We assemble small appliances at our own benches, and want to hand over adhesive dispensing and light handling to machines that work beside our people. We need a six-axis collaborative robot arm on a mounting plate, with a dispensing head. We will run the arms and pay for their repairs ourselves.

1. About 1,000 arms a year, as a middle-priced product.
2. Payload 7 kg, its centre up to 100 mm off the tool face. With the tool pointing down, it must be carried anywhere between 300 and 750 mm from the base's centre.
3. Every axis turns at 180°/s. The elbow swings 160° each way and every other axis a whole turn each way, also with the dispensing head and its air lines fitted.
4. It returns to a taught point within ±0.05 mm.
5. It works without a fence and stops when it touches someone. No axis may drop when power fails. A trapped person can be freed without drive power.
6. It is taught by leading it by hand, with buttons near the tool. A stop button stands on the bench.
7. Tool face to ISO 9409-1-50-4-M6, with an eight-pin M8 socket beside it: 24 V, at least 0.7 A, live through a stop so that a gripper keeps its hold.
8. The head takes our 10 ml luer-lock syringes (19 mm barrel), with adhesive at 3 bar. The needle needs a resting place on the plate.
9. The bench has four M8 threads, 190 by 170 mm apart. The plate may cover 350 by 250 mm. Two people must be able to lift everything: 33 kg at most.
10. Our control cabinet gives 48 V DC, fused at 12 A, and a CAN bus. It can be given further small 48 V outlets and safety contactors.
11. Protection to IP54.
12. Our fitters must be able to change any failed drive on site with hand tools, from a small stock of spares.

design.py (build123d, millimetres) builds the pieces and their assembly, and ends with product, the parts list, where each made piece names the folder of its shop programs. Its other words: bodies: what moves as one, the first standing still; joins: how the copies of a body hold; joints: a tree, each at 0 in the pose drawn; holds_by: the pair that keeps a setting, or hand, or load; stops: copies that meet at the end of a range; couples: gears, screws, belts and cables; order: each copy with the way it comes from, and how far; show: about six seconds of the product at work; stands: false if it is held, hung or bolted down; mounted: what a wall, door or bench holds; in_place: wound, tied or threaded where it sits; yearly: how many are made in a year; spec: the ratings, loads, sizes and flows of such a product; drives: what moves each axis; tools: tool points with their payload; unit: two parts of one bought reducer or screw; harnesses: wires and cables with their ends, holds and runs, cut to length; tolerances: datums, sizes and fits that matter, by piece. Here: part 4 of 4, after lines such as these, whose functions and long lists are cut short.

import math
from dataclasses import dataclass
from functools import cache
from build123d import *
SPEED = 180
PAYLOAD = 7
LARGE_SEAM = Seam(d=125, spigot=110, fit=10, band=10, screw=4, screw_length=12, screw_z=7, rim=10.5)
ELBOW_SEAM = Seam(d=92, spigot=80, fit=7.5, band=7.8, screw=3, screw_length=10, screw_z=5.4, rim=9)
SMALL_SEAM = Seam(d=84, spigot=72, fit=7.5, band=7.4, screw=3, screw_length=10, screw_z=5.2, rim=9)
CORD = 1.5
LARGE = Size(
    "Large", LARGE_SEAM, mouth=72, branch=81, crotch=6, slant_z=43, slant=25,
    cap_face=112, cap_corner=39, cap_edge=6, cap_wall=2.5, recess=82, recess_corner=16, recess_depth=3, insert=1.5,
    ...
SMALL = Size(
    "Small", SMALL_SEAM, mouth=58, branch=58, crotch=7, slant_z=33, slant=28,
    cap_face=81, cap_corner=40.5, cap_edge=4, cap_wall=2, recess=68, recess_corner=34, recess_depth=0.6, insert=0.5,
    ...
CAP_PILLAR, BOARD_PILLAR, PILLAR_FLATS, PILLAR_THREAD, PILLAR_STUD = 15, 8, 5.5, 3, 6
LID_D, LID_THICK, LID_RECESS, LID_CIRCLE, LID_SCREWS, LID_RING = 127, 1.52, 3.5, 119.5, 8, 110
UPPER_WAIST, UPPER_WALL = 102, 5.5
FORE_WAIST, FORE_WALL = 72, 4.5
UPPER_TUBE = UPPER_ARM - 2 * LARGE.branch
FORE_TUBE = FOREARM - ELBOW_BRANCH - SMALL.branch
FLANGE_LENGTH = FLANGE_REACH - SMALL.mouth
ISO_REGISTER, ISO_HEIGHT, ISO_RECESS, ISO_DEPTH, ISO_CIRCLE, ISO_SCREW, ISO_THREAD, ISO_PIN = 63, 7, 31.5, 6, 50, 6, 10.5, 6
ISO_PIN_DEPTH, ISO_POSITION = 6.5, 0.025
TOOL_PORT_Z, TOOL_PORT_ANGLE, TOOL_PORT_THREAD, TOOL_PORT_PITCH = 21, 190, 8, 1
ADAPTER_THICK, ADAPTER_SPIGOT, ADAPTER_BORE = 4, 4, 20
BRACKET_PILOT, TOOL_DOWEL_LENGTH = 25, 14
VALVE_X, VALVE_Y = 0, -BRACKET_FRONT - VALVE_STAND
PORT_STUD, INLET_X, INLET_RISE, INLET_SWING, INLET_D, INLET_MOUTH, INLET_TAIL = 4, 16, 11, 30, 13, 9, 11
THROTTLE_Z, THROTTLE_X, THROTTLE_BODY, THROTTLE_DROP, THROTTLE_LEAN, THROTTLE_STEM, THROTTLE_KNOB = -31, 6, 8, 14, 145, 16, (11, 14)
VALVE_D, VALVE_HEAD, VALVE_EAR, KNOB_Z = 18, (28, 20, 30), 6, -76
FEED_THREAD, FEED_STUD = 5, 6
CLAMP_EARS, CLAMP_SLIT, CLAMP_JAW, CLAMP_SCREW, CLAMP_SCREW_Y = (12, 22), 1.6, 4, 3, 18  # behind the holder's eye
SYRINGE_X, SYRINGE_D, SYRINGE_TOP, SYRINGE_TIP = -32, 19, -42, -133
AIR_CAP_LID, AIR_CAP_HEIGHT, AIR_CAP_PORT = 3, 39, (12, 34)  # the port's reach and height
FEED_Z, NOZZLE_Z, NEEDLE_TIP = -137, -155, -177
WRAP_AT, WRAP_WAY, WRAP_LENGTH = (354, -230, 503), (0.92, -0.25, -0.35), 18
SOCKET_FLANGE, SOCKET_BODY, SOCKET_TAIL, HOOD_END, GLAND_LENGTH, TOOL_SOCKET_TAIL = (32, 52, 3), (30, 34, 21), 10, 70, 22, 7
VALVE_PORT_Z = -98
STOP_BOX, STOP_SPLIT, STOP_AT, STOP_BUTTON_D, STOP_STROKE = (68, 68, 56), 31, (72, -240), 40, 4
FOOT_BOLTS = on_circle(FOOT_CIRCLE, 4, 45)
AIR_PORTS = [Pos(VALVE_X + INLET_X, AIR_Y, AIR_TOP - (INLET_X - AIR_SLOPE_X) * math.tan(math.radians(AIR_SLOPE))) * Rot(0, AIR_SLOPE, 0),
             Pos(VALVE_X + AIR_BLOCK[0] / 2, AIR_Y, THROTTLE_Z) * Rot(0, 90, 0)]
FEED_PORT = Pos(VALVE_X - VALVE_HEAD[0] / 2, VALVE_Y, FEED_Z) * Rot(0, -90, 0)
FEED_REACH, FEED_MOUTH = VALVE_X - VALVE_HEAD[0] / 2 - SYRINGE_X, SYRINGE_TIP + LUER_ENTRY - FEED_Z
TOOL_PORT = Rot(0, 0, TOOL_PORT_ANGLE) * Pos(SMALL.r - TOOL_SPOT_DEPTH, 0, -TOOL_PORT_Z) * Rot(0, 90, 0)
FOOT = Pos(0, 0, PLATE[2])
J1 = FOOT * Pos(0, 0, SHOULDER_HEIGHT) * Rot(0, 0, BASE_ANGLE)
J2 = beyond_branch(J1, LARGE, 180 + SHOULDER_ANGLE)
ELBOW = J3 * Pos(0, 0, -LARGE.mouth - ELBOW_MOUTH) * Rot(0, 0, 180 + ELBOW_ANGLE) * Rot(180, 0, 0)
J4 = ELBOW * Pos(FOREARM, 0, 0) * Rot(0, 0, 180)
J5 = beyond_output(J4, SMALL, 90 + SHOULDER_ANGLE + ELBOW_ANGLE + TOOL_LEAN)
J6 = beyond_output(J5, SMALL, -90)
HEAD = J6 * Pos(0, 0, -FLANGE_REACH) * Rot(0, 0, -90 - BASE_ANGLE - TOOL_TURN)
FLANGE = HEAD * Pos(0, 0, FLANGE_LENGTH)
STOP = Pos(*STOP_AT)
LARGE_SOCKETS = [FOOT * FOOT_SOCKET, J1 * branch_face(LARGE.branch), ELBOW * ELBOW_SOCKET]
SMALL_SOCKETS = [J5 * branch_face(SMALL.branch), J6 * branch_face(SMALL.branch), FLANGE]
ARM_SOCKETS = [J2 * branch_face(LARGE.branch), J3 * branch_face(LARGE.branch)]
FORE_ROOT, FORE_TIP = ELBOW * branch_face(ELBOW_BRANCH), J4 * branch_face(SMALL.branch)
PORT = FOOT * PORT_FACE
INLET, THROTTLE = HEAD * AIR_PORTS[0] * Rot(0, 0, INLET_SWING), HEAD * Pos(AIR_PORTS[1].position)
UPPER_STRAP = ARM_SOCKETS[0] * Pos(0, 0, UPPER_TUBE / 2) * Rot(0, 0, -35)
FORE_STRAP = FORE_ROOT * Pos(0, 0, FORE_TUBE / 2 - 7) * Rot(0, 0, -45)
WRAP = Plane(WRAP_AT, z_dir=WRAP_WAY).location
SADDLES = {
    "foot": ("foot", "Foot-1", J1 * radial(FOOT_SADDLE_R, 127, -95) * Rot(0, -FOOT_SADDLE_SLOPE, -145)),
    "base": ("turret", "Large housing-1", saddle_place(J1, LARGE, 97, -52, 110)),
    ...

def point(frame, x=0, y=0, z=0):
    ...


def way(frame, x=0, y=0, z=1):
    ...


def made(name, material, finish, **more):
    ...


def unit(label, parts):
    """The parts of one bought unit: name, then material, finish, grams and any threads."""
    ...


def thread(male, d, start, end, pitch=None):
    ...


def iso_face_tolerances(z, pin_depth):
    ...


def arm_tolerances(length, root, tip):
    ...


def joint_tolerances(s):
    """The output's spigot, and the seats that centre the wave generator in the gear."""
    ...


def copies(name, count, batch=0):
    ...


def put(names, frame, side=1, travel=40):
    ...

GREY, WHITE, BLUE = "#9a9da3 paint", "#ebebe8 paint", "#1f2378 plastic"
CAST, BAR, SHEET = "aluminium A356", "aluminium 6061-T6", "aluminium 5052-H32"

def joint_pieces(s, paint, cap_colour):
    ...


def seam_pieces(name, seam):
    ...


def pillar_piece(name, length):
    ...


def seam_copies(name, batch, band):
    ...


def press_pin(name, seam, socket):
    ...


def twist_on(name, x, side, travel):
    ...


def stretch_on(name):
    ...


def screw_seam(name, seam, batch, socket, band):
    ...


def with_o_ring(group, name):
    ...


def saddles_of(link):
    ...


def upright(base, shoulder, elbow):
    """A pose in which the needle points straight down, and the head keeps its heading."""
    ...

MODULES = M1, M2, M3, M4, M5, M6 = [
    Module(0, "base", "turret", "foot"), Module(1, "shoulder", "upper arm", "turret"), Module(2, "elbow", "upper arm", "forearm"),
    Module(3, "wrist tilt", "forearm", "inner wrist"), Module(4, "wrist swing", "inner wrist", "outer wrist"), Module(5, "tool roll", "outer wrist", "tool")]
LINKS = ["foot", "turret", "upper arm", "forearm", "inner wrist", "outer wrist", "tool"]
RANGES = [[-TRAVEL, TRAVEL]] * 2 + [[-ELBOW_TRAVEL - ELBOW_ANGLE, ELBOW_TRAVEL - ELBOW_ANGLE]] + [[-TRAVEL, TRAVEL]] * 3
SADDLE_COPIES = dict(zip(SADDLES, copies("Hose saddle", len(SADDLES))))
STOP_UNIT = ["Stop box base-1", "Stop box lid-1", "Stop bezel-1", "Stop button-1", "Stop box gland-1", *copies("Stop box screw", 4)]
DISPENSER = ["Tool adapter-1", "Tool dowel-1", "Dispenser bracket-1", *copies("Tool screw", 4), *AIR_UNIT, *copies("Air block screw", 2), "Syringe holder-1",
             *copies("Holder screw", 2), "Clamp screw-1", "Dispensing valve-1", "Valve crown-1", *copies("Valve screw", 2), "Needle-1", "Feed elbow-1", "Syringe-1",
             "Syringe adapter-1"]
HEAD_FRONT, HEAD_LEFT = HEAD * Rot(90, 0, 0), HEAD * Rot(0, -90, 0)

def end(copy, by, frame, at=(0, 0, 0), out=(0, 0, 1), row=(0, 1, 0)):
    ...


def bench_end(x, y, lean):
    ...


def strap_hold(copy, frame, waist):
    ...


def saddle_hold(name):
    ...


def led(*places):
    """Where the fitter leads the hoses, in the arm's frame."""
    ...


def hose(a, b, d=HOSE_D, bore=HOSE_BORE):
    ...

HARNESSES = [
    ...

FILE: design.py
    # The dispenser's two hoses run outside. They are tied down on both sides of each joint, and a service loop behind the arm takes up its travel
    {"name": "air", "ends": {"feed": bench_end(12, 2, (0.05, 0.8)), "pilot": bench_end(0, 10, (-0.2, -0.1)),
                             "syringe": end("Syringe adapter-1", "fitting", HEAD, (SYRINGE_X - AIR_CAP_PORT[0], VALVE_Y, SYRINGE_TOP + AIR_CAP_PORT[1]), (-1, 0, 0)),
                             "valve": end("Air inlet-1", "fitting", INLET, (-INLET_MOUTH, 0, INLET_RISE), (-1, 0, 0))},
     "holds": {**{name: saddle_hold(name) for name in SADDLES},
               "upper": strap_hold("Upper strap-1", UPPER_STRAP, UPPER_WAIST), "fore": strap_hold("Forearm strap-1", FORE_STRAP, FORE_WAIST),
               "wrap": {"at": point(WRAP), "along": way(WRAP)}, "parting": {"at": point(WRAP, z=WRAP_LENGTH), "along": way(WRAP)}},
     "runs": [["feed", 310, *led((63, -197, 62), (16, -138, 97), (-21, -85, 80)), "foot"],
              ["pilot", 315, *led((69, -238, 55), (29, -185, 82), (-14, -111, 78)), "foot"],
              ["foot", 580, *led((-109, 12, 161), (-163, 101, 204), (-149, 175, 134), (-91, 102, 82)), "base"],
              ["base", 135, *led((-67, -11, 167)), "turret"],
              ["turret", 504, *led((-76, 138, 122), (-86, 118, 32), (-87, 25, 37), (-73, 13, 129)), "shoulder"],
              ["shoulder", 250, *led((-80, 132, 196), (-88, 108, 242), (-50, 100, 305)), "upper"],
              ["upper", 330, *led((35, 90, 452), (96, 79, 507), (127, 97, 577)), "elbow"],
              ["elbow", 370, *led((65, 210, 642), (127, 190, 588), (150, 109, 553)), "fore"],
              ["fore", 215, *led((298, 66, 573), (344, 28, 614)), "tilt"],
              ["tilt", 450, *led((341, 153, 606), (259, 179, 590), (232, 106, 590), (307, 70, 602)), "cross"],
              ["cross", 100, *led((408, 156, 611)), "swing"],
              ["swing", 525, *led((440, 252, 496), (409, 343, 515), (399, 327, 606), (435, 239, 634)), "outer"],
              ["outer", 98, *led((535, 188, 533)), "roll"],
              ["roll", 645, *led((439, 199, 608), (341, 200, 632), (235, 165, 618), (222, 83, 562), (312, 27, 521)), "wrap"],
              {"via": ["wrap", WRAP_LENGTH + 1, "parting"], "cover": "conduit 13"}, ["parting", 87, "syringe"], ["parting", 140, point(HEAD, -35, -62, 14), "valve"]],
     "cables": [hose("feed", "syringe"), hose("pilot", "valve")]},
    {"name": "valve air", "ends": {"a": end("Air throttle-1", "fitting", THROTTLE, (THROTTLE_X, 0, -THROTTLE_DROP), (0, 0, -1)),
                                   "b": end("Dispensing valve-1", "fitting", HEAD, (VALVE_X + VALVE_D / 2, VALVE_Y, VALVE_PORT_Z), (1, 0, 0))},
     "runs": [["a", 115, *(point(HEAD, *p) for p in ((32, -38, -70), (47, -27, -93), (44, -47, -98))), "b"]], "cables": [hose("a", "b", 3, 2)]}]

product = {
    "name": "Six-axis collaborative robot arm, 7 kg, with dispensing head",
    "yearly": 1000,
    "pieces": {
        **made("Mounting plate", BAR, "#2b2b2d paint"), **made("Needle block", BAR, "aluminium"),
        **made("Foot", CAST, GREY), **made("Foot lid", SHEET, "aluminium"),
        **made("Upper arm", CAST, GREY), **made("Elbow", CAST, WHITE), **made("Forearm", CAST, WHITE),
        **made("Upper arm band", "silicone", BLUE), **made("Elbow band", "silicone", BLUE), **made("Forearm band", "silicone", BLUE),
        **made("Tool flange", BAR, "aluminium"), **made("Tool board", "FR4", "black plastic"), **made("Tool adapter", BAR, "aluminium"),
        **made("Dispenser bracket", SHEET, "#1c1c1e paint"), **made("Syringe holder", "acetal (POM)", "black plastic"),
        **joint_pieces(LARGE, GREY, "#ebebe8 plastic"), **joint_pieces(SMALL, WHITE, "#93969b plastic"),

        **seam_pieces("Large", LARGE_SEAM), **seam_pieces("Small", SMALL_SEAM), **seam_pieces("Elbow", ELBOW_SEAM),
        **pillar_piece("Board pillar", BOARD_PILLAR), **pillar_piece("Cap pillar", CAP_PILLAR),
        "Block screw": {"bought": "ISO4762 M5x16"}, "Foot bolt": {"bought": "ISO4762 M8x25"}, "Foot dowel": {"bought": "ISO2338 6x12"},
        "Lid screw": {"bought": "ISO7380 M3x8"}, "Socket screw": {"bought": "ISO4762 M3x10"}, "Tool board screw": {"bought": "ISO4762 M3x10"},
        "Lid O-ring": {"bought": f"ORING {LID_RING}x{CORD}", "material": "rubber NBR"},
        **unit("nylon spacer 3.2x6x3", {"Tool board spacer": ("PA6", "white plastic", 0.1)}),
        "Tool dowel": {"bought": f"ISO2338 {ISO_PIN}x{TOOL_DOWEL_LENGTH}"}, "Tool screw": {"bought": "ISO4762 M6x16"}, "Air block screw": {"bought": "ISO4762 M4x20"},
        "Holder screw": {"bought": "ISO4762 M4x14"}, "Valve screw": {"bought": "ISO4762 M4x10"}, "Clamp screw": {"bought": f"ISO4762 M{CLAMP_SCREW}x{CLAMP_EARS[0]}"},
        **unit("heavy-duty connector set, 6 poles and earth, 16 A, with gasket, bail, hood and M20 gland", {
            "Base socket": ("aluminium A380", "#7d8084 paint", 45), "Socket bail": ("stainless steel 304", "stainless steel", 14),
            "Plug hood": ("aluminium A380", "#7d8084 paint", 70), "Hood gland": ("brass C360", "chrome", 30), "Bail grip": ("PA6", "black plastic", 1)}),
        "Tool socket": {"bought": "M8 panel socket, 8 pins, 1.5 A, with O-ring and leads", "material": "brass C360", "finish": "chrome", "grams": 6,
                        "threads": [thread(True, TOOL_PORT_THREAD, (0, 0, 0), (0, 0, -TOOL_SOCKET_TAIL), TOOL_PORT_PITCH)]},
        **unit("self-adhesive membrane keypad with lamp, 3.3 V", {"Keypad": ("PC", "#93969b plastic", 6)}),
        **unit("quick exhaust block, two M5 ports", {
            "Air block": (BAR, "#45464a paint", 55, *[thread(False, 5, point(port), point(port, z=-PORT_STUD - 0.5)) for port in AIR_PORTS])}),
        **unit("push-in swivel elbow, M5 to 4 mm", {"Air inlet": ("brass C360", "#2a3a7a plastic", 9, thread(True, 5, (0, 0, 0), (0, 0, -PORT_STUD)))}),
        **unit("push-in throttle elbow, M5 to 3 mm", {
            "Air throttle": ("brass C360", "chrome", 8, thread(True, 5, (0, 0, 0), (-PORT_STUD, 0, 0))), "Throttle knob": ("PA6", "#2c2a6a plastic", 1)}),
        **unit("pneumatic needle dispensing valve, 6 bar, M5 inlet, luer lock outlet", {
            "Dispensing valve": (BAR, "#1c1c1e paint", 110, thread(False, 8, (VALVE_X, VALVE_Y, KNOB_Z), (VALVE_X, VALVE_Y, KNOB_Z - 9)),
                                 thread(False, FEED_THREAD, point(FEED_PORT), point(FEED_PORT, z=-FEED_STUD - 1))),
            "Valve crown": ("brass C360", "brass", 20, thread(True, 8, (0, 0, 0), (0, 0, -8)))}),
        **unit("luer lock dispensing needle, 18 gauge", {"Needle": ("PP", "#2a9c86 plastic", 0.4)}),
        **unit("swivel elbow fitting with seal, M5 to female luer lock, 7 bar", {
            "Feed elbow": ("PP", "black plastic", 2, thread(True, FEED_THREAD, (FEED_REACH, 0, 0), (FEED_REACH + FEED_STUD, 0, 0)))}),
        **unit("syringe barrel 10 ml, luer lock, 7 bar", {"Syringe": ("PP", "#dcdcd6 plastic", 8)}),
        **unit("twist-lock air cap for a 10 ml syringe, with O-ring and push-in port", {"Syringe adapter": ("acetal (POM)", "#2e2e32 plastic", 16)}),
        **unit("hook-and-loop strap 26 x 400", {"Upper strap": ("fabric", "black fabric", 9)}),
        **unit("hook-and-loop strap 26 x 300", {"Forearm strap": ("fabric", "black fabric", 7)}),
        **unit("self-adhesive cable tie saddle 12.7 x 12.7, on foam tape", {"Hose saddle": ("PA6", "black plastic", 0.4)}),
        **unit("emergency stop station, 40 mm mushroom, 2 NC, 24 V 2 A", {
            "Stop box base": ("PC", "#55585e plastic", 55), "Stop box lid": ("PC", "#e8b010 plastic", 80), "Stop bezel": ("zinc", "chrome", 12),
            "Stop button": ("PA6", "#c8202c plastic", 25), "Stop box gland": ("PA6", "black plastic", 9),
            "Stop box screw": ("stainless steel 304", "stainless steel", 0.6)})},
    "bodies": {
        "foot": ["Mounting plate-1", "Foot-1", *M1.output(), *saddles_of("foot")],  # it also takes the stop box, which stands loose on the bench
        "turret": [*M1.fixed(), *M2.output(), *seam_copies("Large", 1, "Large joint band-2"), *saddles_of("turret")],
        "upper arm": [*M2.fixed(), *M3.fixed(), "Upper arm-1", "Upper strap-1", *seam_copies("Large", 3, "Upper arm band-1"),
                      *seam_copies("Large", 4, "Upper arm band-2"), *saddles_of("upper arm")],
        "forearm": [*M3.output(), *M4.fixed(), "Elbow-1", "Large cap insert-4", "Forearm-1", "Forearm strap-1",
                    *seam_copies("Large", 2, "Large joint band-3"), *seam_copies("Elbow", 0, "Elbow band-1"),
                    *seam_copies("Small", 3, "Forearm band-1"), *saddles_of("forearm")],
        "inner wrist": [*M4.output(), *M5.fixed(), *seam_copies("Small", 0, "Small joint band-1"), *saddles_of("inner wrist")],
        "outer wrist": [*M5.output(), *M6.fixed(), *seam_copies("Small", 1, "Small joint band-2"), *saddles_of("outer wrist")],
        "tool": [*M6.output(), "Tool flange-1", "Tool board-1", *copies("Tool board screw", 2), *copies("Tool board spacer", 2), "Tool socket-1", *DISPENSER,
                 *seam_copies("Small", 2, "Small joint band-3")],
        **{f"{m.name} rotor": m.spinning() for m in MODULES},
        "stop button": ["Stop button-1"]},
    "joins": [
        *[join for m in MODULES for join in m.joins()],
        *[[pin, "Mounting plate-1", "press"] for pin in copies("Foot dowel", 2)],
        *[[pin, "Upper arm-1", "press"] for pin in ("Large seam pin-4", "Large seam pin-5")],
        *[[pin, "Forearm-1", "press"] for pin in ("Elbow seam pin-1", "Small seam pin-4")],
        ["Large cap insert-4", "Elbow-1", "glue"], ["Tool dowel-1", "Tool adapter-1", "press"],
        ["Syringe holder-1", "Syringe-1", "clamp"],
        ["Needle-1", "Dispensing valve-1", "press"], ["Syringe-1", "Feed elbow-1", "press"],  # the cones, which their locks draw tight
        ["Syringe adapter-1", "Syringe-1", "press"],  # the air cap's O-ring in the barrel
        *[[SADDLE_COPIES[name], carrier, "glue"] for name, (_, carrier, _) in SADDLES.items()],
        ["Upper strap-1", "Upper arm-1", "tie"], ["Forearm strap-1", "Forearm-1", "tie"]],  # each closes on itself by hook and loop
    "joints": [
        *[{"name": m.name, "type": "hinge", "on": LINKS[m.index], "moves": LINKS[m.index + 1], "at": point(m.frame, z=m.size.gear_z), "axis": way(m.frame),
           "range": RANGES[m.index]} for m in MODULES],
        *[{"name": f"{m.name} rotor", "type": "hinge", "on": m.housed_in, "moves": f"{m.name} rotor", "at": point(m.frame), "axis": way(m.frame)} for m in MODULES],
        {"name": "stop", "type": "slide", "on": "foot", "moves": "stop button", "at": point(STOP, z=STOP_BOX[2]), "axis": [0, 0, -1], "range": [0, STOP_STROKE],
         "holds_by": ["Stop box lid-1", "Stop button-1"]}],
    "stops": [{"joint": "stop", "at": at, "between": ["Stop button-1", "Stop box lid-1"]} for at in (0, STOP_STROKE)],
    "couples": [{"follows": f"{m.name} rotor", "drive": m.name, "ratio": m.size.ratio * (1 if m.housed_in == LINKS[m.index] else -1),
                 "between": m("wave generator", "flexspline" if m.output_on == LINKS[m.index] else "circular spline"), "unit": True} for m in MODULES],
    "drives": [{"joint": m.name, "by": m("stator", "rotor"), "rated": m.size.rated, "peak": m.size.peak, "speed": SPEED, "brake": True} for m in MODULES],
    "tools": [{"on": "Tool flange-1", "at": point(HEAD), "payload_kg": PAYLOAD}],
    "harnesses": HARNESSES,
    "order": [
        {"put": ["Mounting plate-1"]}, put(copies("Foot dowel", 2), FOOT, 1, 15), put("Needle block-1", FOOT), put(copies("Block screw", 2), FOOT),
        {"group": "arm", "steps": [
            {"put": ["Foot-1"]}, put("Base socket-1", PORT), put(copies("Socket screw", 2), PORT),
            with_o_ring(M1.build(), "Large O-ring-1"), put("@base joint", J1), *screw_seam("Large", LARGE_SEAM, 0, LARGE_SOCKETS[0], "Large joint band-1"),
            with_o_ring(M2.build(), "Large O-ring-2"), put("@shoulder joint", J2), *screw_seam("Large", LARGE_SEAM, 1, LARGE_SOCKETS[1], "Large joint band-2"),
            {"group": "upper arm", "steps": [{"put": ["Upper arm-1"]}, press_pin("Large seam pin-4", LARGE_SEAM, ARM_SOCKETS[0]),
                                             press_pin("Large seam pin-5", LARGE_SEAM, ARM_SOCKETS[1]), stretch_on("Large O-ring-4"), stretch_on("Large O-ring-5")]},
            put("@upper arm", ARM_SOCKETS[0]), *screw_seam("Large", LARGE_SEAM, 3, ARM_SOCKETS[0], "Upper arm band-1"),
            with_o_ring(M3.build(), "Large O-ring-3"), put("@elbow joint", ARM_SOCKETS[0]), *screw_seam("Large", LARGE_SEAM, 4, ARM_SOCKETS[1], "Upper arm band-2"),
            put("Elbow-1", ELBOW), *screw_seam("Large", LARGE_SEAM, 2, LARGE_SOCKETS[2], "Large joint band-3"),
            {"group": "forearm", "steps": [{"put": ["Forearm-1"]}, press_pin("Elbow seam pin-1", ELBOW_SEAM, FORE_ROOT),
                                           press_pin("Small seam pin-4", SMALL_SEAM, FORE_TIP), stretch_on("Elbow O-ring-1"), stretch_on("Small O-ring-4")]},
            put("@forearm", FORE_ROOT), *screw_seam("Elbow", ELBOW_SEAM, 0, FORE_ROOT, "Elbow band-1"),
            with_o_ring(M4.build(), "Small O-ring-1"), put("@wrist tilt joint", FORE_ROOT), *screw_seam("Small", SMALL_SEAM, 3, FORE_TIP, "Forearm band-1"),
            with_o_ring(M5.build(), "Small O-ring-2"), put("@wrist swing joint", J4, -1), *screw_seam("Small", SMALL_SEAM, 0, SMALL_SOCKETS[0], "Small joint band-1"),
            with_o_ring(M6.build(), "Small O-ring-3"), put("@tool roll joint", J5, -1), *screw_seam("Small", SMALL_SEAM, 1, SMALL_SOCKETS[1], "Small joint band-2"),
            {"group": "flange", "steps": [{"put": ["Tool flange-1"]}, put(copies("Tool board spacer", 2), FLANGE), put("Tool board-1", FLANGE),
                                          put(copies("Tool board screw", 2), FLANGE), put("Tool socket-1", FLANGE * TOOL_PORT, 1, 15)]},
            put("@flange", J6, -1), *screw_seam("Small", SMALL_SEAM, 2, FLANGE, "Small joint band-3"),
            put("Lid O-ring-1", FOOT, -1, 10), put("Foot lid-1", FOOT, -1, 10), put(copies("Lid screw", LID_SCREWS), FOOT, -1, 15),
            *[step for m in MODULES for step in m.close()], put("Large cap insert-4", ELBOW, 1, 10)]},
        put("@arm", FOOT), *[{"put": [bolt], "path": [[0, 0, 27], [3 * x, 3 * y, 0]]} for bolt, (x, y) in zip(copies("Foot bolt", 4), FOOT_BOLTS)],
        put(["Socket bail-1", *copies("Bail grip", 2), "Plug hood-1", "Hood gland-1"], PORT),
        {"group": "adapter", "steps": [{"put": ["Tool adapter-1"]}, put("Tool dowel-1", HEAD, 1, 15)]}, put("@adapter", HEAD, -1, 15),
        {"group": "dispenser", "steps": [
            {"put": ["Dispenser bracket-1"]}, put(["Dispensing valve-1", "Valve crown-1"], HEAD_FRONT), put(copies("Valve screw", 2), HEAD_FRONT),
            put("Feed elbow-1", HEAD_LEFT), put("Syringe holder-1", HEAD_FRONT), put(copies("Holder screw", 2), HEAD_FRONT, -1),
            put("Air block-1", HEAD_FRONT), put(copies("Air block screw", 2), HEAD_FRONT), put("Air inlet-1", INLET, 1, 15),
            put(["Air throttle-1", "Throttle knob-1"], HEAD_LEFT, -1, 30),
            twist_on("Syringe-1", SYRINGE_X, 1, 140), put("Clamp screw-1", HEAD_LEFT, 1, 20), twist_on("Syringe adapter-1", SYRINGE_X, 1, 40),
            twist_on("Needle-1", VALVE_X, -1, 15)]},
        put("@dispenser", HEAD, -1), put(copies("Tool screw", 4), HEAD, -1, 25),
        *[put(SADDLE_COPIES[name], place, 1, 8) for name, (_, _, place) in SADDLES.items()],
        {"put": ["Upper strap-1"], "in_place": "wound"}, {"put": ["Forearm strap-1"], "in_place": "wound"}, put(STOP_UNIT, STOP)],
    "show": [
        {"move": upright(0, 34, -3), "seconds": 1.2},
        {"move": upright(40, 34, -3), "seconds": 1.1, "steady": True},
        {"move": upright(40, 18, 25), "seconds": 0.7, "steady": True},
        {"move": upright(0, 18, 25), "seconds": 1.1, "steady": True},
        {"move": {**upright(0, 5, 12), "base": -30, "wrist swing": 45}, "seconds": 0.9},
        {"move": {**upright(10, 5, 12), "wrist swing": -45}, "seconds": 1},
        {"move": {m.name: 0 for m in MODULES}, "seconds": 0.8},
        {"move": {"stop": STOP_STROKE}, "seconds": 0.2}, {"move": {"stop": 0}, "seconds": 0.2}],
    "stands": False,
    "mounted": ["Mounting plate-1"],
    # The spigot and the dowel of the ISO 9409-1 face go in together
    "tolerances": {"Tool flange": iso_face_tolerances(-FLANGE_LENGTH, ISO_PIN_DEPTH), "Tool adapter": iso_face_tolerances(0, -ADAPTER_THICK),
                   **joint_tolerances(LARGE), **joint_tolerances(SMALL),
                   "Upper arm": arm_tolerances(UPPER_TUBE, LARGE_SEAM, LARGE_SEAM), "Forearm": arm_tolerances(FORE_TUBE, ELBOW_SEAM, SMALL_SEAM)},
    "spec": {"grams": 29000, "volts": 48, "watts": 150, "ip": 54, "mates": [["Tool flange-1", "PCD 50"]],
             "flows": [{"of": "adhesive", "bar": 3, "in": point(HEAD, SYRINGE_X, VALVE_Y, SYRINGE_TIP + 20),
                        "out": point(HEAD, VALVE_X, VALVE_Y, NEEDLE_TIP + 1), "bore": 0.6}]},
}
